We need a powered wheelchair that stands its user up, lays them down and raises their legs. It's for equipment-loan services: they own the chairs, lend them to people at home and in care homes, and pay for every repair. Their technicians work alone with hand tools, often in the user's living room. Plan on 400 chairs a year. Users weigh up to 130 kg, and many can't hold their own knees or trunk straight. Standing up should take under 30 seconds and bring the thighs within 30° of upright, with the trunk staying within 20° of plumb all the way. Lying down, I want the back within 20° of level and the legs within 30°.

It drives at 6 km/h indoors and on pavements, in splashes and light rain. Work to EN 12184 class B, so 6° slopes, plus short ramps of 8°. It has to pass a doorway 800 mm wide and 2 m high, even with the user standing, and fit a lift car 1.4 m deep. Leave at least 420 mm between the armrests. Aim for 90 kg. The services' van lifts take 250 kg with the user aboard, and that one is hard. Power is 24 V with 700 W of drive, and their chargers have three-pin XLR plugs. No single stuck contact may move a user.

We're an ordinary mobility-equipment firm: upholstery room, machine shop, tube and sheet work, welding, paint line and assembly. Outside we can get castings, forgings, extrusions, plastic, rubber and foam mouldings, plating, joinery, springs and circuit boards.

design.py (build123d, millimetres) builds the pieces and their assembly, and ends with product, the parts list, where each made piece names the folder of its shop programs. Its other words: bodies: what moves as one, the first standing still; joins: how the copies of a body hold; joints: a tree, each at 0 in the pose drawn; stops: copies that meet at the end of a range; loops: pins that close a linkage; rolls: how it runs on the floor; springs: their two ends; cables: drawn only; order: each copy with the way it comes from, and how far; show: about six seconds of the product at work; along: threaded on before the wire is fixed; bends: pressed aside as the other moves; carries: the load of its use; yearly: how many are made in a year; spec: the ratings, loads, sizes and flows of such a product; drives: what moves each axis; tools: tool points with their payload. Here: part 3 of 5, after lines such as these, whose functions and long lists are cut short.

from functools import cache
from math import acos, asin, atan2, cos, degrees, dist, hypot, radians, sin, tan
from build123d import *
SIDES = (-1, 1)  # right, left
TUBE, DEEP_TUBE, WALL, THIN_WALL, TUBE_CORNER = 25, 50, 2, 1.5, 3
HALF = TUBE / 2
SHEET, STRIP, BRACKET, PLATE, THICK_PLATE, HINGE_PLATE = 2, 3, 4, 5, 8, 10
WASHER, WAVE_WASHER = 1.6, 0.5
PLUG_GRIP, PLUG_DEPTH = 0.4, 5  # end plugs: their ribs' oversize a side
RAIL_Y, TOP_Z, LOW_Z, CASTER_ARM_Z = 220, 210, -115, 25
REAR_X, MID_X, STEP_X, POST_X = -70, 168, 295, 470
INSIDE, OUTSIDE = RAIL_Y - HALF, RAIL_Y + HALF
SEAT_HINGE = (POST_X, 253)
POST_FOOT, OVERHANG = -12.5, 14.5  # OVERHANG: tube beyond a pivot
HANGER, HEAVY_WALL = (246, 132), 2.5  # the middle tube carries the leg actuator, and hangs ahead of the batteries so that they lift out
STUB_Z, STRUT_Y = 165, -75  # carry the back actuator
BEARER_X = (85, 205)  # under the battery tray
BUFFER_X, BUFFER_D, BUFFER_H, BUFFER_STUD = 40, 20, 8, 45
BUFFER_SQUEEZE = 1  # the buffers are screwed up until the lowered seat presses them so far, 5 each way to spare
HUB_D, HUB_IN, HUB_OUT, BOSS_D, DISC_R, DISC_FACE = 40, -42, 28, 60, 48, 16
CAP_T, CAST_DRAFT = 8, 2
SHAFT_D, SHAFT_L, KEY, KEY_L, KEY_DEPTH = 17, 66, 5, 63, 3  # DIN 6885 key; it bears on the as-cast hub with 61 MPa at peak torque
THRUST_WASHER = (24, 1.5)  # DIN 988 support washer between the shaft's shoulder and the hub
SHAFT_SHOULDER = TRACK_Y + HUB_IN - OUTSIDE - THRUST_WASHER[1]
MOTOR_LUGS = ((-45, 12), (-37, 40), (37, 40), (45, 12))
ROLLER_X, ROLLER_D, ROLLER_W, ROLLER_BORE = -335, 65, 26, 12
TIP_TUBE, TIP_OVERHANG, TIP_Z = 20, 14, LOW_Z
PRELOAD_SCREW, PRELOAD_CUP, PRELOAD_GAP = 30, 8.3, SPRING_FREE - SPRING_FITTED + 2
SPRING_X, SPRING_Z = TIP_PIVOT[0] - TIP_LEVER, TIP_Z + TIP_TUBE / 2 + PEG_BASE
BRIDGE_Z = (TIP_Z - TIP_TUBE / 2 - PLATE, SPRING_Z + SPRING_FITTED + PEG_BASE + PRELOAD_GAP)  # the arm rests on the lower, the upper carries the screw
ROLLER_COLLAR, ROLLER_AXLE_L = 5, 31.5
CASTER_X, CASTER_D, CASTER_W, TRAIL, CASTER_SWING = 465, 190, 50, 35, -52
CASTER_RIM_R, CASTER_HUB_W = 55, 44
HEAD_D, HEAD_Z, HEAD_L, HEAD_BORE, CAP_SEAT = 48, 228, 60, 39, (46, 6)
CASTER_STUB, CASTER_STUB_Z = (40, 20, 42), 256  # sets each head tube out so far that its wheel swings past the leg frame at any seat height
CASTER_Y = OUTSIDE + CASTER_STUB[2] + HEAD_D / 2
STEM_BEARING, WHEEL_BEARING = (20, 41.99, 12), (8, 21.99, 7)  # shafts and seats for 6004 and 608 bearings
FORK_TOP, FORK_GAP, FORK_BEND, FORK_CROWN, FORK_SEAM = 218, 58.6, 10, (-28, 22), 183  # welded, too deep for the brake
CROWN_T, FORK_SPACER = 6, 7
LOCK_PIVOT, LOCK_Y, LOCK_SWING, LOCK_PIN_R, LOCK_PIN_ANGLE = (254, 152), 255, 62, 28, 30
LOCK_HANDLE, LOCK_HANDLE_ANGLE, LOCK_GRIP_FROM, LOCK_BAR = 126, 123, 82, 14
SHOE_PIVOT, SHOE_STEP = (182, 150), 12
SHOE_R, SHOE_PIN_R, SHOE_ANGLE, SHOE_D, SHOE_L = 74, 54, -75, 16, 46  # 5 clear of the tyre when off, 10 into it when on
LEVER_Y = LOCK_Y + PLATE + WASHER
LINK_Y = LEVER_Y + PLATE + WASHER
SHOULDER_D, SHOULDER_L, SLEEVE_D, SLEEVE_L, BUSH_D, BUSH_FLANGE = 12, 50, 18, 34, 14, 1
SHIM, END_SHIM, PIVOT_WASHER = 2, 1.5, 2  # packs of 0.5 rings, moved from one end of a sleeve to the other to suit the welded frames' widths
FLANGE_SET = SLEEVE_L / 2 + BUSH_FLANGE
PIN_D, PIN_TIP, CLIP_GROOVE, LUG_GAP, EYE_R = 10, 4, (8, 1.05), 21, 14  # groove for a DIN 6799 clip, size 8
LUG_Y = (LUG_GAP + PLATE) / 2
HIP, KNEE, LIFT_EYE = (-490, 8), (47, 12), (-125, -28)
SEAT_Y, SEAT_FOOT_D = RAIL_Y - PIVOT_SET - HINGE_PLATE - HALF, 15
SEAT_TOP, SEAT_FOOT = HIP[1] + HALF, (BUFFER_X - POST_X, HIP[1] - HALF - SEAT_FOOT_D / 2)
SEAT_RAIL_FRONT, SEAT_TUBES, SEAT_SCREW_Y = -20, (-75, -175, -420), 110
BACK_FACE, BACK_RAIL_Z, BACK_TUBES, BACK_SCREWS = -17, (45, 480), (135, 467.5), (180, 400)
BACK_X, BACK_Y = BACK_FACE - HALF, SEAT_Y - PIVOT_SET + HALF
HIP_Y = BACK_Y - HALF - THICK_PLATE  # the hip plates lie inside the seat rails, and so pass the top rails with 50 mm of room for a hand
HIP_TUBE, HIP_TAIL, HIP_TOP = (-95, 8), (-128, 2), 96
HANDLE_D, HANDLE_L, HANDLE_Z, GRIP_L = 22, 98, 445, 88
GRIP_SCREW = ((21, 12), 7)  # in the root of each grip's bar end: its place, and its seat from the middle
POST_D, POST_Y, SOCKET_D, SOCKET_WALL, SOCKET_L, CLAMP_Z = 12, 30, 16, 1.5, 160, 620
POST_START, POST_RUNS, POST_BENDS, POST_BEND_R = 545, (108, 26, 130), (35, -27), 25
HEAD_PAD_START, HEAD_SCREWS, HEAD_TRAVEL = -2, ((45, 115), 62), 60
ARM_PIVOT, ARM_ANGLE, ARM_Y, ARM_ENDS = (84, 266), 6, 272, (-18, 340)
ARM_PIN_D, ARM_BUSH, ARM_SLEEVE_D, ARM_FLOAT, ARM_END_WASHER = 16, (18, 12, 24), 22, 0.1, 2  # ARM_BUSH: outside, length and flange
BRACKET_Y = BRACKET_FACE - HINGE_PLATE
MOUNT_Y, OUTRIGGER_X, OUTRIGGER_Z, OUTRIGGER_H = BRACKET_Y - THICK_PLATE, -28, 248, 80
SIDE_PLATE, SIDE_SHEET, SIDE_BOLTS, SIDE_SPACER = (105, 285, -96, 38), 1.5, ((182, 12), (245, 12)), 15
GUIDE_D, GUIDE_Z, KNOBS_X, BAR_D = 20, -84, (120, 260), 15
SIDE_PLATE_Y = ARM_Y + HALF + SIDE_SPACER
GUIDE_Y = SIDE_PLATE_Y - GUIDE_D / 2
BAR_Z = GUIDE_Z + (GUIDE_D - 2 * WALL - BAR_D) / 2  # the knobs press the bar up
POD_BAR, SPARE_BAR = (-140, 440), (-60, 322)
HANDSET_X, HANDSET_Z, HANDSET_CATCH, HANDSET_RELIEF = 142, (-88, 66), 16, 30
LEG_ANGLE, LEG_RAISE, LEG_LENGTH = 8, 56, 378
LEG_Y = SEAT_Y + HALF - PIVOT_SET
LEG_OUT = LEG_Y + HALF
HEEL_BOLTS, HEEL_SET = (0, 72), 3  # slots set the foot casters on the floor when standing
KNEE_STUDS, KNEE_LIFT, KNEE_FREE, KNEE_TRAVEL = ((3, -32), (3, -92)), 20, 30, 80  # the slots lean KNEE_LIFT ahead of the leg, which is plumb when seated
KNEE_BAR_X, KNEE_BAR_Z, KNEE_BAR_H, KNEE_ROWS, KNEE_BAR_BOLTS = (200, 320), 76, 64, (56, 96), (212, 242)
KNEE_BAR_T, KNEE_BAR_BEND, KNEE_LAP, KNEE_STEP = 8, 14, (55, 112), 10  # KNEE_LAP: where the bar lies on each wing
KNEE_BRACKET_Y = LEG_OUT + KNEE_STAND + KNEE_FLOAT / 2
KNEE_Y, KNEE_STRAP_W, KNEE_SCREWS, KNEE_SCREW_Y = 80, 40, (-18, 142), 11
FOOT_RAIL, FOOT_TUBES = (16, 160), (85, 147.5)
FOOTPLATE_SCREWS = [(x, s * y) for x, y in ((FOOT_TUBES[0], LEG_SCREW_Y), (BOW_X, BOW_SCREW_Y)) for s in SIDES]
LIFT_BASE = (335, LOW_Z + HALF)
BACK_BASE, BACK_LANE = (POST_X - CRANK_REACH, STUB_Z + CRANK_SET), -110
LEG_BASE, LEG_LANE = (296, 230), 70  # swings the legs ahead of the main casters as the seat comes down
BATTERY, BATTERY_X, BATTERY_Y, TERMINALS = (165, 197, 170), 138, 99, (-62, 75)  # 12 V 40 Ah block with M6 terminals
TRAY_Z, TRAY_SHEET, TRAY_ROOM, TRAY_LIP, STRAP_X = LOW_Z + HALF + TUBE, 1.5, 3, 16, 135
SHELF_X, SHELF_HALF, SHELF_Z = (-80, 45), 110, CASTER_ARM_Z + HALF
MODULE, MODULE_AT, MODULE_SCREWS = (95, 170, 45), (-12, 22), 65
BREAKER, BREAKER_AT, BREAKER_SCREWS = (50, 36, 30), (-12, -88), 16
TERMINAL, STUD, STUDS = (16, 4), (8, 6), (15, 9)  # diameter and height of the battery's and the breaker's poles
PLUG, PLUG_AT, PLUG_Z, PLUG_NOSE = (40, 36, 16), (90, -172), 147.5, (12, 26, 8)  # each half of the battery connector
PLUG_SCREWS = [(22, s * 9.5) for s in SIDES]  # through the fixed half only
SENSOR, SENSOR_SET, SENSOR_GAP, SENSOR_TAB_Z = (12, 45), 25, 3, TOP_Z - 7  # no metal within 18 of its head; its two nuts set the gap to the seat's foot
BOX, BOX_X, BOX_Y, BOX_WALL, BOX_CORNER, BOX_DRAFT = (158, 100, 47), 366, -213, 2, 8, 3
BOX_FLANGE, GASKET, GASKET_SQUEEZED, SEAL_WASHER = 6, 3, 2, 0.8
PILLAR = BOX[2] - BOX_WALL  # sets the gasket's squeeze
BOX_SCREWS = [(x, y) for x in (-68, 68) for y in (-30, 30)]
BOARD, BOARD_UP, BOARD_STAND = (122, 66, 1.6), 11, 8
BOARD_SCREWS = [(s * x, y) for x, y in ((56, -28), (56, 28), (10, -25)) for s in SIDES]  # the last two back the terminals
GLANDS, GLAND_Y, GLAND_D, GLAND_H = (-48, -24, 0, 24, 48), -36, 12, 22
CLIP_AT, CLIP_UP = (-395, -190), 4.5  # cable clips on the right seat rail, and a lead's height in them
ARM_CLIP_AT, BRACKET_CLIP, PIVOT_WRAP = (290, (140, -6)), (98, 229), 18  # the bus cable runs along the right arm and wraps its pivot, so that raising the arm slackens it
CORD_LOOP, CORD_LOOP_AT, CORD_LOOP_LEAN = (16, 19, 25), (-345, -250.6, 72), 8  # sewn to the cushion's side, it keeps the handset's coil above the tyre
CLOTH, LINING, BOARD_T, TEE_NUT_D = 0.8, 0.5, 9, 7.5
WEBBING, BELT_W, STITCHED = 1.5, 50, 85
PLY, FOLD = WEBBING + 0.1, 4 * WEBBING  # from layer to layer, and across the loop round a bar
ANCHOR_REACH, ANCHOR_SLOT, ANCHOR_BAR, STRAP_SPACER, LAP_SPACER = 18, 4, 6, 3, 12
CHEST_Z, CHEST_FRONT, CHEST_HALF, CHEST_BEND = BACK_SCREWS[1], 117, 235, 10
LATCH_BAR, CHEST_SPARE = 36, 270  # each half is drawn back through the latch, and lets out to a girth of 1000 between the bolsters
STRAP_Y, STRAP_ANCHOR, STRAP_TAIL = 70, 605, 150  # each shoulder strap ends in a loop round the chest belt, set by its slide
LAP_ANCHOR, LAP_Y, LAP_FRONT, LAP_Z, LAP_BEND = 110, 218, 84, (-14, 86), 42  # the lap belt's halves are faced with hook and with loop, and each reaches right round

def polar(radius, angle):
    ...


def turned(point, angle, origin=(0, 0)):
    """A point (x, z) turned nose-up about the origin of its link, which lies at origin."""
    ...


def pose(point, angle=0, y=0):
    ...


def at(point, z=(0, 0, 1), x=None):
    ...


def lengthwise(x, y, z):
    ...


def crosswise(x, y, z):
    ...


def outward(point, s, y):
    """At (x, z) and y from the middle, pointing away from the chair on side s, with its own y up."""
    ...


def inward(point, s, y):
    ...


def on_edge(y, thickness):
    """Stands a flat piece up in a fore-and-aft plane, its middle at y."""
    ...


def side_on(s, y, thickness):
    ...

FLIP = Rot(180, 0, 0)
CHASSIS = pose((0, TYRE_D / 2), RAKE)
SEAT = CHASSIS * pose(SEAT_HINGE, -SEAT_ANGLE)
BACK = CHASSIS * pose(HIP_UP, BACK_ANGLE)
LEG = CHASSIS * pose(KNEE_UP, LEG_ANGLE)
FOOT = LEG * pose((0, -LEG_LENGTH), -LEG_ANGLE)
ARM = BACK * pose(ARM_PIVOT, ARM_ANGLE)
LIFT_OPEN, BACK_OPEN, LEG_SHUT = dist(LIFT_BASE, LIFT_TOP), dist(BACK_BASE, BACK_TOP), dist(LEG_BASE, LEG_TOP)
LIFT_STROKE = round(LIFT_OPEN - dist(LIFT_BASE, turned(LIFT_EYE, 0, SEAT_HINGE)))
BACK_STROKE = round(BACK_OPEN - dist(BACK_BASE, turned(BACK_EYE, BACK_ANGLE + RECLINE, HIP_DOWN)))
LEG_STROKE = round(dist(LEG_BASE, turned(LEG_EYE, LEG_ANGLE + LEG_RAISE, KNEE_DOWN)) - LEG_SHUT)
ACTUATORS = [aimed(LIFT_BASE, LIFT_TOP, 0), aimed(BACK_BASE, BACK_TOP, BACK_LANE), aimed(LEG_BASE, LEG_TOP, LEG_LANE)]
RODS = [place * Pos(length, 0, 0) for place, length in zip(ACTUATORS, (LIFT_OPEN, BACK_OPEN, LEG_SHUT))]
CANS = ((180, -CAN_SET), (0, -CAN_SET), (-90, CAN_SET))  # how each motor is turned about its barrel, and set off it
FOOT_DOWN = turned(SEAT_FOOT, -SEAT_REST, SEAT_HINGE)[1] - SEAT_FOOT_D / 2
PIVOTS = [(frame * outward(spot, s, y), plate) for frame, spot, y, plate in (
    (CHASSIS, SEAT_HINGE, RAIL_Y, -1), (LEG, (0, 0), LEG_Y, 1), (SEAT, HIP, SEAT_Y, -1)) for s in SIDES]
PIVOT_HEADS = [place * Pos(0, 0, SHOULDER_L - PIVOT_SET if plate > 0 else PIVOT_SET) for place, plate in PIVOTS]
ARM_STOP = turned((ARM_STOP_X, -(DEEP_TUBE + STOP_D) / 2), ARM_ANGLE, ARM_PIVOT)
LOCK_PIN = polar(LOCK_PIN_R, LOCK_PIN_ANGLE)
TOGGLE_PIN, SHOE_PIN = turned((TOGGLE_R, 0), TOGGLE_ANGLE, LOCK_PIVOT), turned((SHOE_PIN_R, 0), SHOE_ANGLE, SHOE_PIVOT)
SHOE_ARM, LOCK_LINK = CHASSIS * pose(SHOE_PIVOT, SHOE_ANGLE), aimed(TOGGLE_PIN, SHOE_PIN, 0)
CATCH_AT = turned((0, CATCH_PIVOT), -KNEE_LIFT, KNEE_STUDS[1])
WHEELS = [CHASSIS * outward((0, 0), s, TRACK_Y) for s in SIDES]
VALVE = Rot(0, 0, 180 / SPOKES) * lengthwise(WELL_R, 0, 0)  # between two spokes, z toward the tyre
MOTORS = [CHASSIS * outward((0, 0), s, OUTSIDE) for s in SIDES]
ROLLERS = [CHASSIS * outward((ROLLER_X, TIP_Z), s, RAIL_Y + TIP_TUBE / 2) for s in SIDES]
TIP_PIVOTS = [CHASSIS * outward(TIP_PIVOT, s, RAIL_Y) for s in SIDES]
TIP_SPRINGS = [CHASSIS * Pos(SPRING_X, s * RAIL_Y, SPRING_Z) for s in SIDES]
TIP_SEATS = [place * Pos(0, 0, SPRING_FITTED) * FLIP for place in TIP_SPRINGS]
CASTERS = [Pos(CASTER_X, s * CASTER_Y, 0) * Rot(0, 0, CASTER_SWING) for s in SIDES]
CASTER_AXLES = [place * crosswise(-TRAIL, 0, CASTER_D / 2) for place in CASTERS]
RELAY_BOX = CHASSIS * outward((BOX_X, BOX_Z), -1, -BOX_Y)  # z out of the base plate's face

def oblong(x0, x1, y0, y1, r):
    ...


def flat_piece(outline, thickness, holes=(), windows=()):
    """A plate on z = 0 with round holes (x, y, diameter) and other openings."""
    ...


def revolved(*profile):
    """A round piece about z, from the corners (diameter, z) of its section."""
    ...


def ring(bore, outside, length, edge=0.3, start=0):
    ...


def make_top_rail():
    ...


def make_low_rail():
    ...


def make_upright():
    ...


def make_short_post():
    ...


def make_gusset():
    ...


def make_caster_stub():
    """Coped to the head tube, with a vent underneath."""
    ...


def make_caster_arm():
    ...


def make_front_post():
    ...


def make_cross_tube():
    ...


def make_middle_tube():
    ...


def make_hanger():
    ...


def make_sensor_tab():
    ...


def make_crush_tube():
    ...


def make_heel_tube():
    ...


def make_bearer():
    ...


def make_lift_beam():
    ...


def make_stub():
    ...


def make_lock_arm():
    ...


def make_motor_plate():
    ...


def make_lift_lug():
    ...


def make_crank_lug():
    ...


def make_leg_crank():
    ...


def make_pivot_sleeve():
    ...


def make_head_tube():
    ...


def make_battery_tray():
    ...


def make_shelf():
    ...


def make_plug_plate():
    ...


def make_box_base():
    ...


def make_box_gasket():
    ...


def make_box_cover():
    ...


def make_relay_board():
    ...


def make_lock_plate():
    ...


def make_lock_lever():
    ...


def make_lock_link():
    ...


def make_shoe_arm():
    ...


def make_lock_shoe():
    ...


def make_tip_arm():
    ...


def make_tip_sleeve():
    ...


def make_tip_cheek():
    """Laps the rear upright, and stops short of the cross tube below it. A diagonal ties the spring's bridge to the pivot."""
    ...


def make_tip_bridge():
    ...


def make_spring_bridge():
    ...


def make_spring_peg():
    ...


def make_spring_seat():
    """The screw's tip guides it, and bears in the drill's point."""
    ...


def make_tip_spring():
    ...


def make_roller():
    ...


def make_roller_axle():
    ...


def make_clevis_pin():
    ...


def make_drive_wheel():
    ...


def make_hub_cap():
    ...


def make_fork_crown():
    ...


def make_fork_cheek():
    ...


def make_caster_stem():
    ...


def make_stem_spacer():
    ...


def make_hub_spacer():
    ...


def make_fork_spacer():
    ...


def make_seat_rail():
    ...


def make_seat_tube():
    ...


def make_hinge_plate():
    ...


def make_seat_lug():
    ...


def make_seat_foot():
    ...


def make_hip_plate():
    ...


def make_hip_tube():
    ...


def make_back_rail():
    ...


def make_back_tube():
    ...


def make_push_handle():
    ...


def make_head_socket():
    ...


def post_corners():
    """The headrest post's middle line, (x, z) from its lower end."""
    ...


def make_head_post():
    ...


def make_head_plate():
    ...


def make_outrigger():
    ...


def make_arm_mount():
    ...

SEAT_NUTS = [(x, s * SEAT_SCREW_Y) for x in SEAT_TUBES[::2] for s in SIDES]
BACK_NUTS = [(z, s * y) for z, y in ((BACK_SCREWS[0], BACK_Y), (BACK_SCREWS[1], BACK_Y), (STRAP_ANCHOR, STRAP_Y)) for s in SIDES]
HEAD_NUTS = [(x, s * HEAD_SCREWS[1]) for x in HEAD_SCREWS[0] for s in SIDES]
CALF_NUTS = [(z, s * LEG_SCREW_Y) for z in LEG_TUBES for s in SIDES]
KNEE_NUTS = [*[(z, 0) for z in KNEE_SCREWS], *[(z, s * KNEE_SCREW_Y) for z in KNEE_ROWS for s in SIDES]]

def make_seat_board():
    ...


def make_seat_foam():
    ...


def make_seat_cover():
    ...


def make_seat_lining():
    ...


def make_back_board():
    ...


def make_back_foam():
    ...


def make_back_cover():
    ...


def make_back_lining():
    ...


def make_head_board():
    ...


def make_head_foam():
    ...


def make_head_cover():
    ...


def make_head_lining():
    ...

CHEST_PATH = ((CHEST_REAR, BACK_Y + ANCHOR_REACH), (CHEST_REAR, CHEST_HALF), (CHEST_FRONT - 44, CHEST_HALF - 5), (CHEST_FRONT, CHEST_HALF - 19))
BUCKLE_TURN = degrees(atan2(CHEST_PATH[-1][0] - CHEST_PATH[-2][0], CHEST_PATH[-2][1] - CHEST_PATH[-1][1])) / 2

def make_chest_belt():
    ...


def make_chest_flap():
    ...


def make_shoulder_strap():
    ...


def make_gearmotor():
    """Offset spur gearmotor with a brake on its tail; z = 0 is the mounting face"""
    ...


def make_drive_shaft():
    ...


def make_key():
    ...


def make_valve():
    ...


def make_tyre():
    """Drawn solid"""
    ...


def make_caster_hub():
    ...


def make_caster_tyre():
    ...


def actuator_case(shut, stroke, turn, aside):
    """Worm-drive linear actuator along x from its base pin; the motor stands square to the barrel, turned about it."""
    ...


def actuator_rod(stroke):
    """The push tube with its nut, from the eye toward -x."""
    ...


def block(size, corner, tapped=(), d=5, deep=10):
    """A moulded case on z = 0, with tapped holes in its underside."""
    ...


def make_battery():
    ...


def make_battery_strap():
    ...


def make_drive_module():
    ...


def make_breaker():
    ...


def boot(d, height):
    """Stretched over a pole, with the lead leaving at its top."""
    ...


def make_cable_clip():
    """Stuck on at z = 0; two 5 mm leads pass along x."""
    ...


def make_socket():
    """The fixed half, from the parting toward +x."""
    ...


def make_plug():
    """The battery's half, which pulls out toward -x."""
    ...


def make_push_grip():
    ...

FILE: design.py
def make_lock_grip():
    reach = LOCK_HANDLE - LOCK_GRIP_FROM
    with BuildPart() as grip:
        add(revolved((0, 0), (18, 0), (20, reach - 12), (23, reach - 6), (22, reach + 3), (14, reach + 8), (0, reach + 8)))
        Box(LOCK_BAR - 0.5, PLATE - 0.2, reach, align=(Align.CENTER, Align.CENTER, Align.MIN), mode=Mode.SUBTRACT)  # stretched over the lever
    return grip.part


def make_knob():
    with BuildPart() as knob:
        add(revolved((0, -12), (6, -12), (6, 0), (12, 0), (12, 10), (30, 13), (30, 18), (20, 21), (0, 21)))
        with PolarLocations(18, 5):
            Cylinder(5.5, 50, mode=Mode.SUBTRACT)
    return knob.part


def make_accessory_clamp():
    with BuildPart() as clamp:
        with Locations((0, 8, 0)):
            add(block((32, 46, 34), 6))
        with Locations((0, 0, 15)):
            Cylinder(BAR_D / 2, 30, mode=Mode.SUBTRACT)
        with Locations((0, 0, 34)):
            Cylinder(11, 16, align=(Align.CENTER, Align.CENTER, Align.MIN))
    return clamp.part


def make_buckle():
    """The belt and its spare end run under the outer bars and over the middle one; the origin is the centre of its bend."""
    sine, cosine = sin(radians(BUCKLE_TURN)), cos(radians(BUCKLE_TURN))
    with BuildPart() as buckle:
        with Locations((0, 0, (CHEST_BEND + PLY + WEBBING / 2 - 11 * sine) / cosine)):
            add(flat_piece(oblong(-16, 16, -31, 31, 4), 4, windows=[Face.make_rect(22, BELT_W)]))
        with Locations(crosswise(0, 0, CHEST_BEND - WEBBING / 2 - 1.5)):
            Cylinder(1.5, BELT_W + 4)
    return buckle.part


def latch_half(start):
    """Along x from the latch's middle, with the slot and the bar that the webbing locks round."""
    half = BELT_W / 2 + 1
    with BuildPart() as frame:
        with BuildSketch():
            add(oblong(start, LATCH_BAR + ANCHOR_BAR, -half - 5, half + 5, 4))
            add(oblong(LATCH_BAR - ANCHOR_SLOT, LATCH_BAR, -half, half, 1), mode=Mode.SUBTRACT)
        extrude(amount=STRIP / 2, both=True)
    return frame.part


def make_latch_tongue():
    with BuildPart() as tongue:
        add(latch_half(22))
        Box(24, 24, STRIP, align=(Align.MIN, Align.CENTER, Align.CENTER))
        with Locations((9, 0, 0)):
            Box(8, 12, STRIP, mode=Mode.SUBTRACT)
    return tongue.part


def make_latch():
    with BuildPart() as latch:
        add(latch_half(22))
        extrude(oblong(-22, 26, -24, 24, 8), amount=6, both=True)
        with Locations((0, 0, 6)):
            Cylinder(12, 3)  # release button
        add(make_latch_tongue(), rotation=(0, 0, 180), mode=Mode.SUBTRACT)
    return latch.part


def make_strap_slide():
    """The strap runs along x, under the outer bars and over the middle one, which its end is sewn to."""
    with BuildPart() as slide:
        extrude(oblong(-15, 15, -30, 30, 4), amount=4, both=True)
        Box(30, BELT_W + 1, PLY + WEBBING, mode=Mode.SUBTRACT)
        with Locations((0, 0, 4), (-13, 0, -4), (13, 0, -4)):
            Box(20, BELT_W + 1, 8, mode=Mode.SUBTRACT)
    return slide.part


def square_plug(wall, w=TUBE, h=TUBE):
    """The soft ribs are drawn as one stem"""
    inset = wall - PLUG_GRIP
    with BuildPart() as plug:
        add(block((w, h, 2), TUBE_CORNER))
        extrude(oblong(inset - w / 2, w / 2 - inset, inset - h / 2, h / 2 - inset, TUBE_CORNER - inset), amount=-PLUG_DEPTH)
        chamfer(plug.edges().group_by(Axis.Z)[0], 2 * PLUG_GRIP)
    return plug.part


def round_plug(d, wall=WALL):
    stem, depth = d - 2 * (wall - PLUG_GRIP), 2 * PLUG_DEPTH
    return revolved((0, -depth), (stem - 2, -depth), (stem, 1 - depth), (stem, 0), (d, 0), (d, 1), (d - 2, 2), (0, 2))


# ---------------------------------------------------------------- standard parts, to their sizes

def screw(d, length, head, height, socket, dome=False):
    crown = ((head, height / 7), (head * 0.85, height / 2), (head * 0.45, height)) if dome else ((head, height - d / 10), (head - d / 5, height))
    with BuildPart() as piece:
        add(revolved((0, -length), (d - 1, -length), (d, 0.5 - length), (d, 0), (head, 0), *crown, (0, height)))
        with BuildSketch(Plane.XY.offset(height)):
            RegularPolygon(socket / 2, 6, major_radius=False)
        extrude(amount=-0.55 * height, mode=Mode.SUBTRACT)
    return piece.part


def cap_screw(d, length):  # ISO 4762
    return screw(d, length, {3: 5.5, 4: 7, 6: 10, 8: 13}[d], d, {3: 2.5, 4: 3, 6: 5, 8: 6}[d])


def button_screw(d, length):  # ISO 7380
    return screw(d, length, {4: 7.6, 5: 9.5, 6: 10.5, 8: 14}[d], 0.55 * d, {4: 2.5, 5: 3, 6: 4, 8: 5}[d], dome=True)


def nut(d, flats, height, collar=0):
    with BuildPart() as piece:
        with BuildSketch():
            RegularPolygon(flats / 2, 6, major_radius=False)
        extrude(amount=height)
        if collar:
            Cylinder(0.46 * flats, height + collar, align=(Align.CENTER, Align.CENTER, Align.MIN))
        Hole(d / 2)
    return piece.part


def lock_nut(d):  # ISO 7040
    return nut(d, *{6: (10, 5.2, 1.8), 8: (13, 6.8, 2.4), 10: (16, 8.4, 3), 12: (18, 10.8, 3.6), 16: (24, 14.8, 4.8)}[d])


def washer(bore, outside, thickness=WASHER):
    return revolved((bore, 0), (outside, 0), (outside, thickness), (bore, thickness))


def make_shoulder_screw():
    d = SHOULDER_D - 0.02
    with BuildPart() as piece:
        add(revolved((0, -SHOULDER_L - 16), (10, -SHOULDER_L - 16), (10, -SHOULDER_L), (d, -SHOULDER_L), (d, 0), (18, 0), (18, 8), (16, 9), (0, 9)))
        with BuildSketch(Plane.XY.offset(9)):
            RegularPolygon(3, 6, major_radius=False)
        extrude(amount=-5, mode=Mode.SUBTRACT)
    return piece.part


def make_bush():
    d = BUSH_D + 0.04  # s7 in a reamed H7 bore
    return revolved((SHOULDER_D + 0.04, -10), (d, -10), (d, 0), (20, 0), (20, BUSH_FLANGE), (SHOULDER_D + 0.04, BUSH_FLANGE))


def make_arm_bush():
    seat, length, flange = ARM_BUSH
    bore, d = ARM_PIN_D + 0.04, seat + 0.04  # s7 in a reamed H7 bore
    return revolved((bore, BUSH_FLANGE - length), (d, BUSH_FLANGE - length), (d, 0), (flange, 0), (flange, BUSH_FLANGE), (bore + 1.8, BUSH_FLANGE), (bore, 0.1))


def make_clip():
    with BuildPart() as clip:
        add(washer(8, 16, 1))
        Box(8, 6.5, 2, align=(Align.MIN, Align.CENTER, Align.CENTER), mode=Mode.SUBTRACT)
    return clip.part


def make_tee_nut():
    return revolved((6, -8), (TEE_NUT_D, -8), (TEE_NUT_D, 0), (19, 0), (19, 1), (6, 1))


def make_pillar():
    with BuildPart() as pillar:
        with BuildSketch():
            RegularPolygon(3.5, 6, major_radius=False)
        extrude(amount=PILLAR)
        Cylinder(2, 8, align=(Align.CENTER, Align.CENTER, Align.MAX))
        with Locations((0, 0, PILLAR)):
            Hole(2, 10)
    return pillar.part


def make_gland():
    with BuildPart() as gland:
        add(revolved((5, -8), (GLAND_D, -8), (GLAND_D, 5.5), (16.7, 5.5), (16.7, 16), (15.9, 17), (GLAND_D, GLAND_H), (5, GLAND_H)))
        add(nut(GLAND_D - 1, 15, 3.5))
    return gland.part


def make_buffer():
    """Its top is z = 0."""
    return revolved((0, 2 - BUFFER_H), (BUFFER_D, 2 - BUFFER_H), (BUFFER_D - 2, 0), (0, 0))


def make_buffer_stud():
    tip = -BUFFER_H - BUFFER_STUD
    return revolved((0, tip), (6, tip), (6, -BUFFER_H), (BUFFER_D, -BUFFER_H), (BUFFER_D, 2 - BUFFER_H), (0, 2 - BUFFER_H))


def make_head_cap():
    bore, deep, d = CAP_SEAT[0] - 0.8, CAP_SEAT[1], HEAD_D - 0.4  # stretched over its seat
    return revolved((bore, -deep), (d, -deep), (d, 17), (d - 16, 26), (0, 26), (0, 24), (d - 18, 24), (bore, 16))


# The upholstery's places: x along the pad, z out of its board
POST_PLAY = (SOCKET_D - 2 * SOCKET_WALL - POST_D) / 2  # the knob presses the posts forward
POSTS = BACK * Pos(BACK_X + POST_PLAY, 0, POST_START)
FACING = at((0, 0, 0), (1, 0, 0), (0, 0, 1))
LINED = Pos(0, 0, LINING)
SEAT_CUSHION = SEAT * Pos(0, 0, SEAT_TOP)
BACK_CUSHION = BACK * Pos(BACK_FACE, 0, 0) * FACING
HEAD_CUSHION = POSTS * pose(post_corners()[2], -sum(POST_BENDS)) * Pos(POST_D / 2 + STRIP, 0, HEAD_PAD_START) * FACING
CALF_CUSHION = LEG * Pos(HALF, 0, 0) * FACING
KNEE_CUSHIONS = [LEG * at((KNEE_BAR_X[1] - KNEE_BAR_T - STRIP, s * KNEE_Y, 0), (-1, 0, 0), (0, 0, 1)) for s in SIDES]
PINS = [place * at((0, -LUG_GAP / 2 - PLATE, 0), (0, -1, 0), (1, 0, 0)) for place in (*ACTUATORS, *RODS)]
TIP_PINS = [place * Pos(0, 0, HALF + STRIP) for place in TIP_PIVOTS]
CRANKS = [CHASSIS * pose((POST_X, STUB_Z), 0, BACK_LANE) * Rot(0, 0, 180), BACK * pose(HIP_TUBE, -90, BACK_LANE)]
# Clamp knobs: z out from the tube's wall, with the depth to the bar that each presses on
CLAMPS = [*[(ARM * at((x, s * GUIDE_Y, GUIDE_Z - GUIDE_D / 2), (0, 0, -1)), (GUIDE_D - BAR_D) / 2 + BAR_Z - GUIDE_Z) for s in SIDES for x in KNOBS_X],
          *[(BACK * at((BACK_X - SOCKET_D / 2, s * POST_Y, CLAMP_Z), (-1, 0, 0)), SOCKET_WALL + 2 * POST_PLAY) for s in SIDES]]
TUBE_ENDS = [*[CHASSIS * at((x, s * RAIL_Y, z), way, (0, 1, 0)) for s in SIDES for x, z, way in (
    (REAR_X - HALF, TOP_Z, (-1, 0, 0)), (STEP_X + HALF, LOW_Z, (1, 0, 0)), (STEP_X - HALF, CASTER_ARM_Z, (-1, 0, 0)), (POST_X, SEAT_HINGE[1] + OVERHANG, (0, 0, 1)))],
    *[BACK * Pos(BACK_X, s * BACK_Y, BACK_RAIL_Z[1]) for s in SIDES], *[FOOT * lengthwise(FOOT_RAIL[1], s * LEG_Y, 0) for s in SIDES],
    *[SEAT * lengthwise(HIP[0] - OVERHANG, s * SEAT_Y, HIP[1]) * FLIP for s in SIDES], CHASSIS * crosswise(POST_X, STRUT_Y + HALF, STUB_Z),
    *[CHASSIS * lengthwise(REAR_X - HALF, s * RAIL_Y, LOW_Z) * FLIP for s in SIDES]]
THIN_ENDS = [*[CHASSIS * outward((x, LOW_Z + TUBE), s, OUTSIDE) for x in BEARER_X for s in SIDES],
             *[LEG * Pos(0, s * LEG_Y, z) * turn for s in SIDES for z, turn in ((OVERHANG, Pos()), (-LEG_LENGTH - OVERHANG, FLIP))]]
ROUND_ENDS = [SEAT * turn(SEAT_FOOT, s, y) for s in SIDES for turn, y in ((outward, OUTSIDE), (inward, SEAT_Y - HALF))]
TIP_ARMS = [CHASSIS * lengthwise(ROLLER_X - TIP_OVERHANG, s * RAIL_Y, TIP_Z) for s in SIDES]
BAR_ENDS = [ARM * lengthwise(x, s * GUIDE_Y, BAR_Z) * turn for s, x, turn in ((-1, POD_BAR[0], FLIP), (-1, POD_BAR[1], Pos()), (1, SPARE_BAR[0], FLIP))]
BUCKLES = [BACK * Pos(CHEST_FRONT - CHEST_BEND, s * (CHEST_PATH[-1][1] - CHEST_BEND * tan(radians(BUCKLE_TURN))), CHEST_Z) * Rot(0, 0, s * BUCKLE_TURN) * lengthwise(0, 0, 0) for s in SIDES]
LATCH = BACK * lengthwise(CHEST_FRONT + FOLD / 2, 0, CHEST_Z)
# Belt anchors: x toward the slot, z toward the screw's head
CHEST_ANCHORS = [BACK * at((BACK_X - HALF, s * BACK_Y, CHEST_Z), (-1, 0, 0), (0, s, 0)) for s in SIDES]
STRAP_ANCHORS = [BACK * at((BACK_FACE - STRAP_SPACER, s * STRAP_Y, STRAP_ANCHOR), (-1, 0, 0), (0, 0, 1)) for s in SIDES]
LAP_ANCHORS = [BACK * at((BACK_X - HALF - LAP_SPACER, s * BACK_Y, LAP_ANCHOR), (-1, 0, 0), (0, s, 0)) for s in SIDES]
CORD_LOOP_PLACE = SEAT * Pos(*CORD_LOOP_AT) * Rot(-CORD_LOOP_LEAN, 0, 0)
MODULE_PLACE, BREAKER_PLACE = [CHASSIS * Pos(*place, SHELF_Z + SHEET) for place in (MODULE_AT, BREAKER_AT)]
PLUG_PLACE = CHASSIS * Pos(*PLUG_AT, PLUG_Z + SHEET)
SENSOR_TAB = CHASSIS * Pos(BUFFER_X, SENSOR_SET - INSIDE, SENSOR_TAB_Z) * Rot(0, 0, 180)
SENSOR_PLACE = SENSOR_TAB * Pos(0, 0, FOOT_DOWN - SENSOR_GAP - SENSOR[1] - SENSOR_TAB_Z)
BATTERIES = [CHASSIS * Pos(BATTERY_X, s * BATTERY_Y, TRAY_Z + TRAY_SHEET) for s in SIDES]
BOARD_PLACE = RELAY_BOX * Pos(0, BOARD_UP, BOARD_STAND - SHEET)
POD_PLACE = ARM * Pos(0, -GUIDE_Y, 0)
TUBE_CLIP = CHASSIS * at((HANGER[0], 0, HANGER[1] - HALF), (0, 0, -1), (0, -1, 0))
ARM_CLIPS = [ARM * at((ARM_CLIP_AT[0], -ARM_Y, -DEEP_TUBE / 2), (0, 0, -1), (1, 0, 0)), ARM * inward(ARM_CLIP_AT[1], -1, ARM_Y - HALF),
             BACK * pose(BRACKET_CLIP, -15) * inward((0, 0), -1, BRACKET_Y)]
HANDSET_PLACE = ARM * outward((HANDSET_X, 0), -1, SIDE_PLATE_Y + SIDE_SHEET)

if __name__ == "__main__":
    def copies(piece, places):
        return [place * piece for place in places]

    lock_levers = [CHASSIS * pose(LOCK_PIVOT, 0, s * (LEVER_Y + PLATE / 2)) for s in SIDES]

    locks = [CHASSIS * outward(spot, s, LOCK_Y) for s in SIDES for spot in (LOCK_PIVOT, SHOE_PIVOT)]
    link_pins = [CHASSIS * outward(spot, s, LEVER_Y) for s in SIDES for spot in (TOGGLE_PIN, SHOE_PIN)]
    lock_pins = [CHASSIS * outward(turned(LOCK_PIN, 0, LOCK_PIVOT), s, LOCK_Y) for s in SIDES]
    stem_bearings = [place * Pos(0, 0, z) for place in CASTERS for z in (HEAD_Z, HEAD_Z + HEAD_L - STEM_BEARING[2])]
    wheel_bearings = [place * Pos(0, 0, z) for place in CASTER_AXLES for z in (-CASTER_HUB_W / 2, CASTER_HUB_W / 2 - WHEEL_BEARING[2])]
    side_bolts = [ARM * outward(point, s, ARM_Y + HALF) for s in SIDES for point in SIDE_BOLTS]
    heel_bolts = [LEG * outward((0, z - LEG_LENGTH), s, LEG_OUT) for s in SIDES for z in HEEL_BOLTS]
    bar_bolts = [LEG * outward((x, z), s, KNEE_BRACKET_Y) for s in SIDES for x in KNEE_BAR_BOLTS for z in KNEE_ROWS]
    knee_studs = [LEG * outward(spot, s, LEG_OUT) for s in SIDES for spot in KNEE_STUDS]
    catch_pins = [LEG * inward(CATCH_AT, s, KNEE_BRACKET_Y) for s in SIDES]
    buffer_nuts = [CHASSIS * Pos(BUFFER_X, s * RAIL_Y, TOP_Z - HALF) * FLIP for s in SIDES]
    boards = [(SEAT_CUSHION, SEAT_NUTS), (BACK_CUSHION, BACK_NUTS), (HEAD_CUSHION, HEAD_NUTS), (CALF_CUSHION, CALF_NUTS),
              *[(place, KNEE_NUTS) for place in KNEE_CUSHIONS]]
    crush_tops = [*[place * Pos(x, y, 0) for place, nuts in ((SEAT_CUSHION, SEAT_NUTS), (BACK_CUSHION, BACK_NUTS[:4]), (CALF_CUSHION, CALF_NUTS)) for x, y in nuts],
                  *[FOOT * Pos(x, y, HALF) for x, y in FOOTPLATE_SCREWS], *side_bolts]
    glands = [RELAY_BOX * Pos(x, GLAND_Y, 0) for x in GLANDS]
    grips = [BACK * at((BACK_X - HALF - HANDLE_L + GRIP_L - 4, s * BACK_Y, HANDLE_Z), (-1, 0, 0), (0, 0, 1)) for s in SIDES]
    arm_nuts = [BACK * inward(spot, s, BRACKET_Y) for s in SIDES for spot in (ARM_PIVOT, ARM_STOP)]
    spring_bridges = [CHASSIS * Pos(SPRING_X, s * RAIL_Y, BRIDGE_Z[1]) for s in SIDES]
    assembly = Compound(children=[
        *copies(make_top_rail(), [CHASSIS * lengthwise(REAR_X - HALF, s * RAIL_Y, TOP_Z) for s in SIDES]),  # Top rail
        *copies(make_low_rail(), [CHASSIS * lengthwise(REAR_X - HALF, s * RAIL_Y, LOW_Z) for s in SIDES]),  # Low rail
        *copies(make_upright(), [CHASSIS * Pos(x, s * RAIL_Y, LOW_Z + HALF) for x in (REAR_X, MID_X) for s in SIDES]),  # Upright
        *copies(make_short_post(), [*[CHASSIS * Pos(STEP_X, s * RAIL_Y, LOW_Z + HALF) for s in SIDES], CHASSIS * Pos(POST_X, STRUT_Y, CASTER_ARM_Z + HALF)]),  # Short post
        *copies(make_caster_arm(), [CHASSIS * lengthwise(STEP_X - HALF, s * RAIL_Y, CASTER_ARM_Z) for s in SIDES]),  # Caster arm
        *copies(make_gusset(), [CHASSIS * pose((STEP_X + HALF, CASTER_ARM_Z - HALF)) * side_on(s, OUTSIDE - TUBE_CORNER - STRIP, STRIP) for s in SIDES]),  # Gusset
        *copies(make_caster_stub(), [at((CASTER_X, s * OUTSIDE, CASTER_STUB_Z), (0, s, 0), (0, 0, -1)) for s in SIDES]),  # Caster stub
        *copies(make_front_post(), [CHASSIS * Pos(POST_X, s * RAIL_Y, POST_FOOT) for s in SIDES]),  # Front post
        *copies(make_cross_tube(), [CHASSIS * crosswise(x, -INSIDE, z) for x, z in ((REAR_X, LOW_Z), (REAR_X, CASTER_ARM_Z), (POST_X, CASTER_ARM_Z))]),  # Cross tube
        CHASSIS * crosswise(HANGER[0], PLATE - INSIDE, HANGER[1]) * make_middle_tube(),  # Middle tube-1
        *copies(make_hanger(), [CHASSIS * side_on(s, INSIDE - PLATE, PLATE) for s in SIDES]),  # Hanger
        *copies(make_leg_crank(), [CHASSIS * pose(HANGER, 0, LEG_LANE) * on_edge(s * LUG_Y, PLATE) for s in SIDES]),  # Leg crank
        SENSOR_TAB * make_sensor_tab(),  # Sensor tab-1
        *copies(make_crush_tube(), [place * Pos(0, 0, -TUBE) for place in crush_tops]),  # Crush tube
        *copies(make_heel_tube(), [place * Pos(0, 0, -TUBE) for place in heel_bolts]),  # Heel tube
        *copies(make_bearer(), [CHASSIS * crosswise(x, -OUTSIDE, LOW_Z + TUBE) for x in BEARER_X]),  # Bearer
        CHASSIS * crosswise(STEP_X, -INSIDE, LIFT_BASE[1]) * make_lift_beam(),  # Lift beam-1
        CHASSIS * crosswise(POST_X, -INSIDE, STUB_Z) * make_stub(),  # Stub-1
        *copies(make_lock_arm(), [CHASSIS * outward((LOCK_PIVOT[0], TOP_Z - TUBE), s, INSIDE) for s in SIDES]),  # Lock arm
        *copies(make_motor_plate(), [CHASSIS * side_on(s, OUTSIDE, PLATE) for s in SIDES]),  # Motor plate
        *copies(make_lift_lug(), [CHASSIS * pose(LIFT_BASE) * on_edge(s * LUG_Y, PLATE) for s in SIDES]),  # Lift lug
        *copies(make_crank_lug(), [place * on_edge(s * LUG_Y, PLATE) for place in CRANKS for s in SIDES]),  # Crank lug
        *copies(make_pivot_sleeve(), [place for place, _ in PIVOTS]),  # Pivot sleeve
        *copies(make_bush(), [place * turn * Pos(0, 0, SLEEVE_L / 2) for place, _ in PIVOTS for turn in (Pos(), FLIP)]),  # Bush
        *copies(washer(12.1, 18, SHIM), [*[place * at((0, 0, plate * FLANGE_SET), (0, 0, plate)) for place, plate in PIVOTS], *[place * Pos(0, 0, -SHOULDER_L) for place in PIVOT_HEADS[4:6]]]),  # Pivot shim
        *copies(washer(12.1, 18, END_SHIM), [place * at((0, 0, -plate * FLANGE_SET), (0, 0, -plate)) for place, plate in PIVOTS]),  # End shim
        *copies(make_shoulder_screw(), PIVOT_HEADS),  # Pivot screw
        *copies(washer(10.5, 20, PIVOT_WASHER), [place * FLIP * Pos(0, 0, SHOULDER_L) for place in PIVOT_HEADS]),  # Pivot washer
        *copies(lock_nut(10), [place * FLIP * Pos(0, 0, SHOULDER_L + PIVOT_WASHER) for place in PIVOT_HEADS]),  # Pivot nut
        *copies(make_head_tube(), [Pos(CASTER_X, s * CASTER_Y, HEAD_Z) for s in SIDES]),  # Head tube
        CHASSIS * Pos(BATTERY_X, 0, TRAY_Z) * make_battery_tray(),  # Battery tray-1
        CHASSIS * Pos(0, 0, SHELF_Z) * make_shelf(),  # Shelf-1
        CHASSIS * Pos(0, 0, PLUG_Z) * make_plug_plate(),  # Plug plate-1
        RELAY_BOX * Pos(0, 0, -SHEET) * make_box_base(),  # Box base-1
        *copies(make_lock_plate(), [CHASSIS * pose(LOCK_PIVOT) * side_on(s, LOCK_Y, PLATE) for s in SIDES]),  # Lock plate
        *copies(square_plug(WALL), TUBE_ENDS),  # Tube plug
        *copies(square_plug(THIN_WALL), THIN_ENDS),  # Thin plug
        *copies(square_plug(THIN_WALL, h=DEEP_TUBE), [ARM * lengthwise(ARM_ENDS[0], s * ARM_Y, 0) * FLIP for s in SIDES]),  # Arm plug
        *copies(square_plug(WALL, TIP_TUBE, TIP_TUBE), [place * FLIP for place in TIP_ARMS]),  # Tip plug
        *copies(round_plug(SEAT_FOOT_D), ROUND_ENDS),  # Round plug
        *copies(round_plug(BAR_D), BAR_ENDS),  # Bar plug
        *copies(round_plug(POST_D, SOCKET_WALL), [POSTS * pose(post_corners()[-1], -sum(POST_BENDS), s * POST_Y) for s in SIDES]),  # Post plug
        *copies(make_buffer(), [CHASSIS * Pos(BUFFER_X, s * RAIL_Y, FOOT_DOWN + BUFFER_SQUEEZE) for s in SIDES]),  # Buffer
        *copies(make_buffer_stud(), [CHASSIS * Pos(BUFFER_X, s * RAIL_Y, FOOT_DOWN + BUFFER_SQUEEZE) for s in SIDES]),  # Buffer stud
        *copies(nut(6, 10, 3), [place * Pos(0, 0, 5) for place in buffer_nuts]),  # Buffer nut

        *copies(make_gearmotor(), MOTORS),  # Gearmotor
        *copies(make_drive_shaft(), MOTORS),  # Drive shaft
        *copies(cap_screw(6, 16), [place * Pos(x, y, PLATE) for place in MOTORS for x, y in MOTOR_LUGS]),  # Motor screw
        *copies(make_key(), [place * at((SHAFT_D / 2 - KEY_DEPTH, 0, SHAFT_SHOULDER + SHAFT_L / 2), (1, 0, 0), (0, 0, 1)) for place in MOTORS]),  # Key
        *copies(washer(SHAFT_D + 0.1, *THRUST_WASHER), [place * Pos(0, 0, SHAFT_SHOULDER) for place in MOTORS]),  # Thrust washer
        *copies(make_drive_wheel(), WHEELS),  # Drive wheel
        *copies(make_valve(), [place * VALVE for place in WHEELS]),  # Valve
        *copies(make_tyre(), WHEELS),  # Tyre
        *copies(make_hub_cap(), [place * Pos(0, 0, HUB_OUT) for place in WHEELS]),  # Hub cap
        *copies(button_screw(8, 30), [place * Pos(0, 0, HUB_OUT + CAP_T) for place in WHEELS]),  # Hub screw

        *copies(make_fork_crown(), CASTERS),  # Fork crown
        *copies(make_fork_cheek(), [place * side_on(s, FORK_GAP / 2, BRACKET) for place in CASTERS for s in SIDES]),  # Fork cheek
        *copies(make_caster_stem(), [place * Pos(0, 0, FORK_TOP) for place in CASTERS]),  # Caster stem
        *copies(washer(20, 27, 12), stem_bearings),  # Stem bearing inner
        *copies(washer(27.2, 42, 12), stem_bearings),  # Stem bearing outer
        *copies(make_stem_spacer(), [place * Pos(0, 0, HEAD_Z + STEM_BEARING[2]) for place in CASTERS]),  # Stem spacer
        *copies(washer(SHAFT_D + 0.1, *THRUST_WASHER), [place * Pos(0, 0, HEAD_Z + HEAD_L) for place in CASTERS]),  # Stem washer
        *copies(lock_nut(16), [place * Pos(0, 0, HEAD_Z + HEAD_L + THRUST_WASHER[1]) for place in CASTERS]),  # Stem nut
        *copies(make_head_cap(), [place * Pos(0, 0, HEAD_Z + HEAD_L) for place in CASTERS]),  # Head cap
        *copies(make_caster_hub(), CASTER_AXLES),  # Caster hub
        *copies(make_caster_tyre(), CASTER_AXLES),  # Caster tyre
        *copies(washer(8, 12.5, 7), wheel_bearings),  # Wheel bearing inner
        *copies(washer(12.7, 22, 7), wheel_bearings),  # Wheel bearing outer
        *copies(make_hub_spacer(), [place * Pos(0, 0, WHEEL_BEARING[2] - CASTER_HUB_W / 2) for place in CASTER_AXLES]),  # Hub spacer
        *copies(make_fork_spacer(), [place * Pos(0, 0, z) for place in CASTER_AXLES for z in (-CASTER_HUB_W / 2 - FORK_SPACER, CASTER_HUB_W / 2)]),  # Fork spacer
        *copies(button_screw(8, 80), [place * Pos(0, 0, FORK_GAP / 2 + BRACKET) for place in CASTER_AXLES]),  # Caster axle
        *copies(lock_nut(8), [place * FLIP * Pos(0, 0, FORK_GAP / 2 + BRACKET) for place in CASTER_AXLES]),  # Axle nut

        *copies(make_tip_cheek(), [CHASSIS * side_on(s, y, STRIP) for s in SIDES for y in (INSIDE - STRIP, OUTSIDE)]),  # Tip cheek
        *copies(make_tip_bridge(), [CHASSIS * Pos(SPRING_X, s * RAIL_Y, BRIDGE_Z[0]) for s in SIDES]),  # Tip bridge
        *copies(make_spring_bridge(), spring_bridges),  # Spring bridge
        *copies(cap_screw(8, PRELOAD_SCREW), [place * Pos(0, 0, THICK_PLATE) for place in spring_bridges]),  # Preload screw
        *copies(make_spring_seat(), TIP_SEATS),  # Spring seat
        *copies(make_spring_peg(), TIP_SPRINGS),  # Spring peg
        *copies(make_tip_spring(), TIP_SPRINGS),  # Tip spring
        *copies(make_tip_sleeve(), TIP_PIVOTS),  # Tip sleeve
        *copies(make_tip_arm(), TIP_ARMS),  # Tip arm
        *copies(make_roller_axle(), ROLLERS),  # Roller axle
        *copies(make_roller(), [place * Pos(0, 0, ROLLER_COLLAR + 0.25) for place in ROLLERS]),  # Roller
        *copies(washer(8.4, 16), [place * Pos(0, 0, ROLLER_AXLE_L) for place in ROLLERS]),  # Roller washer
        *copies(button_screw(8, 12), [place * Pos(0, 0, ROLLER_AXLE_L + WASHER) for place in ROLLERS]),  # Roller screw

        *copies(make_lock_lever(), [place * on_edge(0, PLATE) for place in lock_levers]),  # Lock lever
        *copies(make_lock_link(), [LOCK_LINK * side_on(s, LINK_Y, BRACKET) for s in SIDES]),  # Lock link
        *copies(make_shoe_arm(), [SHOE_ARM * side_on(s, LEVER_Y, PLATE) for s in SIDES]),  # Shoe arm
        *copies(make_lock_shoe(), [SHOE_ARM * outward((SHOE_R, 0), s, LEVER_Y + PLATE) for s in SIDES]),  # Lock shoe
        *copies(washer(6.4, 12), [place * Pos(0, 0, PLATE) for place in link_pins]),  # Link washer
        *copies(button_screw(6, 20), [place * Pos(0, 0, PLATE + WASHER + BRACKET + 0.2) for place in link_pins]),  # Link screw
        *copies(lock_nut(6), [place * FLIP for place in link_pins]),  # Link nut
        *copies(make_lock_grip(), [place * pose(polar(LOCK_GRIP_FROM, LOCK_HANDLE_ANGLE), LOCK_HANDLE_ANGLE - 90) for place in lock_levers]),  # Lock grip
        *copies(washer(8.4, 16), [place * Pos(0, 0, PLATE) for place in locks]),  # Friction washer
        *copies(washer(8.4, 16, WAVE_WASHER), [place * Pos(0, 0, 2 * PLATE + WASHER) for place in locks]),  # Wave washer
        *copies(button_screw(8, 25), [place * Pos(0, 0, 2 * PLATE + WASHER + WAVE_WASHER) for place in locks]),  # Lock bolt
        *copies(lock_nut(8), [place * FLIP for place in locks]),  # Lock nut
        *copies(button_screw(6, 20), [place * Pos(0, 0, 2 * PLATE + WASHER + 1) for place in lock_pins]),  # Stop screw
        *copies(lock_nut(6), [place * FLIP for place in lock_pins]),  # Stop nut

        *copies(make_battery(), BATTERIES),  # Battery
        *copies(boot(*TERMINAL), [place * Pos(TERMINALS[0], e * TERMINALS[1], BATTERY[2]) for place in BATTERIES for e in SIDES]),  # Terminal boot
        *copies(boot(*STUD), [BREAKER_PLACE * Pos(STUDS[0], e * STUDS[1], BREAKER[2]) for e in SIDES]),  # Stud boot
        *copies(make_cable_clip(), [*[SEAT * outward((x, HIP[1]), -1, SEAT_Y + HALF) for x in CLIP_AT], ARM_CLIPS[0], TUBE_CLIP, *ARM_CLIPS[1:]]),  # Cable clip
        CHASSIS * Pos(STRAP_X, 0, 0) * make_battery_strap(),  # Battery strap-1
        MODULE_PLACE * make_drive_module(),  # Drive module-1
        BREAKER_PLACE * make_breaker(),  # Breaker-1
        PLUG_PLACE * make_plug(),  # Battery plug-1
        PLUG_PLACE * make_socket(),  # Battery socket-1
        *copies(cap_screw(4, 20), [PLUG_PLACE * Pos(x, y, PLUG[2]) for x, y in PLUG_SCREWS]),  # Socket screw
        *copies(button_screw(5, 10), [place * Pos(e * x, e * y, -SHEET) * FLIP for place, x, y in (
            (MODULE_PLACE, 0, MODULE_SCREWS), (BREAKER_PLACE, BREAKER_SCREWS, 0)) for e in SIDES]),  # Unit screw
        SENSOR_PLACE * ring(0, *SENSOR, edge=0.8),  # Seat sensor-1
        *copies(nut(12, 18, 6), [SENSOR_TAB * FLIP, SENSOR_TAB * Pos(0, 0, STRIP)]),  # Sensor nut
        *copies(washer(3, 4.2, BOARD_STAND), [BOARD_PLACE * Pos(x, y, -BOARD_STAND) for x, y in BOARD_SCREWS]),  # Standoff
        *copies(revolved((4, -0.9), (5.4, -0.9), (5.4, 0), (7.9, 0), (7.9, 2), (4, 2)), [RELAY_BOX * Pos(x, y, -SHEET) * FLIP for x, y in BOX_SCREWS]),  # Clinch nut
        *copies(make_gland(), [place * Pos(0, 0, -SHEET) * FLIP for place in glands]),  # Gland
        *copies(nut(12, 18, 6), [place * Rot(0, 0, 30) for place in glands]),  # Gland nut
        BOARD_PLACE * make_relay_board(),  # Relay board-1
        *copies(cap_screw(3, 6), [BOARD_PLACE * Pos(x, y, BOARD[2]) for x, y in BOARD_SCREWS]),  # Board screw
        *copies(make_pillar(), [RELAY_BOX * Pos(x, y, 0) for x, y in BOX_SCREWS]),  # Pillar
        RELAY_BOX * make_box_gasket(),  # Box gasket-1
        RELAY_BOX * make_box_cover(),  # Box cover-1
        *copies(washer(4.3, 9, SEAL_WASHER), [RELAY_BOX * Pos(x, y, BOX[2]) for x, y in BOX_SCREWS]),  # Seal washer
        *copies(button_screw(4, 10), [RELAY_BOX * Pos(x, y, BOX[2] + SEAL_WASHER) for x, y in BOX_SCREWS]),  # Cover screw

        ACTUATORS[0] * actuator_case(LIFT_OPEN - LIFT_STROKE, LIFT_STROKE, *CANS[0]),  # Lift actuator-1
        RODS[0] * actuator_rod(LIFT_STROKE),  # Lift rod-1
        ACTUATORS[1] * actuator_case(BACK_OPEN - BACK_STROKE, BACK_STROKE, *CANS[1]),  # Back actuator-1
        RODS[1] * actuator_rod(BACK_STROKE),  # Back rod-1
        ACTUATORS[2] * actuator_case(LEG_SHUT, LEG_STROKE, *CANS[2]),  # Leg actuator-1
        RODS[2] * actuator_rod(LEG_STROKE),  # Leg rod-1
        *copies(make_clevis_pin(), PINS + TIP_PINS),  # Clevis pin
        *copies(make_clip(), [place * Pos(0, 0, -(LUG_GAP + 2 * PLATE + 1.32)) for place in PINS + TIP_PINS]),  # Clip

        *copies(make_seat_rail(), [SEAT * lengthwise(HIP[0] - OVERHANG, s * SEAT_Y, HIP[1]) for s in SIDES]),  # Seat rail
        *copies(make_seat_tube(), [SEAT * crosswise(x, HALF - SEAT_Y, HIP[1]) for x in SEAT_TUBES]),  # Seat tube
        *copies(make_hinge_plate(), [SEAT * side_on(s, SEAT_Y + HALF, HINGE_PLATE) for s in SIDES]),  # Hinge plate
        *copies(make_seat_lug(), [SEAT * on_edge(s * LUG_Y, PLATE) for s in SIDES]),  # Seat lug
        *copies(make_seat_foot(), [SEAT * outward(SEAT_FOOT, s, SEAT_Y - HALF) for s in SIDES]),  # Seat foot
        SEAT_CUSHION * LINED * make_seat_board(),  # Seat board-1
        SEAT_CUSHION * LINED * make_seat_foam(),  # Seat foam-1
        SEAT_CUSHION * LINED * make_seat_cover(),  # Seat cover-1
        SEAT_CUSHION * make_seat_lining(),  # Seat lining-1
        CORD_LOOP_PLACE * Pos(0, 0, -CORD_LOOP[2] / 2) * washer(*CORD_LOOP),  # Cord loop-1
        *copies(make_tee_nut(), [place * Pos(x, y, LINING + BOARD_T) for place, nuts in boards for x, y in nuts]),  # Tee nut
        *copies(button_screw(6, 35), [place * Pos(x, y, -TUBE) * FLIP for place, nuts in ((SEAT_CUSHION, SEAT_NUTS), (BACK_CUSHION, BACK_NUTS[:2]), (CALF_CUSHION, CALF_NUTS)) for x, y in nuts]),  # Pad screw

        *copies(make_hip_plate(), [BACK * side_on(s, HIP_Y, THICK_PLATE) for s in SIDES]),  # Hip plate
        BACK * crosswise(HIP_TUBE[0], -HIP_Y, HIP_TUBE[1]) * make_hip_tube(),  # Hip tube-1
        *copies(make_back_rail(), [BACK * Pos(BACK_X, s * BACK_Y, BACK_RAIL_Z[0]) for s in SIDES]),  # Back rail
        *copies(make_back_tube(), [BACK * crosswise(BACK_X, HALF - BACK_Y, z) for z in BACK_TUBES]),  # Back tube
        *copies(make_push_handle(), [BACK * at((BACK_X - HALF, s * BACK_Y, HANDLE_Z), (-1, 0, 0)) for s in SIDES]),  # Push handle
        *copies(make_push_grip(), grips),  # Push grip
        *copies(button_screw(5, 10), [place * outward(GRIP_SCREW[0], s, GRIP_SCREW[1]) for s, place in zip(SIDES, grips)]),  # Grip screw
        *copies(make_head_socket(), [BACK * Pos(BACK_X, s * POST_Y, BACK_RAIL_Z[1]) * Rot(0, 0, 180) for s in SIDES]),  # Head socket
        *copies(make_outrigger(), [BACK * lengthwise(OUTRIGGER_X, s * (MOUNT_Y + BACK_Y + HALF) / 2, OUTRIGGER_Z) for s in SIDES]),  # Outrigger
        *copies(make_arm_mount(), [BACK * side_on(s, MOUNT_Y, THICK_PLATE) for s in SIDES]),  # Arm mount
        BACK_CUSHION * LINED * make_back_board(),  # Back board-1
        BACK_CUSHION * LINED * make_back_foam(),  # Back foam-1
        BACK_CUSHION * LINED * make_back_cover(),  # Back cover-1
        BACK_CUSHION * make_back_lining(),  # Back lining-1
        *copies(make_head_post(), [POSTS * Pos(0, s * POST_Y, 0) for s in SIDES]),  # Head post
        HEAD_CUSHION * Pos(0, 0, -STRIP) * make_head_plate(),  # Head plate-1
        HEAD_CUSHION * LINED * make_head_board(),  # Head board-1
        HEAD_CUSHION * LINED * make_head_foam(),  # Head foam-1

        HEAD_CUSHION * LINED * make_head_cover(),  # Head cover-1
        HEAD_CUSHION * make_head_lining(),  # Head lining-1
        *copies(button_screw(6, 12), [place * Pos(x, y, -STRIP) * FLIP for place, nuts in ((HEAD_CUSHION, HEAD_NUTS), *[(p, KNEE_NUTS[:2]) for p in KNEE_CUSHIONS]) for x, y in nuts]),  # Short screw
        *copies(nut(6, 11, 5), [*[place for place, _ in CLAMPS], *buffer_nuts]),  # Weld nut
        *copies(make_knob(), [place * Pos(0, 0, 12 - depth) for place, depth in CLAMPS]),  # Knob

        BACK * Pos(0, 0, CHEST_Z) * make_chest_belt(),  # Chest belt-1
        BACK * Pos(0, 0, CHEST_Z) * make_chest_flap(),  # Chest flap-1
        *copies(make_buckle(), BUCKLES),  # Buckle
        LATCH * make_latch(),  # Latch-1
        LATCH * Rot(0, 0, 180) * make_latch_tongue(),  # Latch tongue-1
        *copies(make_shoulder_strap(), [BACK * on_edge(s * STRAP_Y, 0) for s in SIDES]),  # Shoulder strap
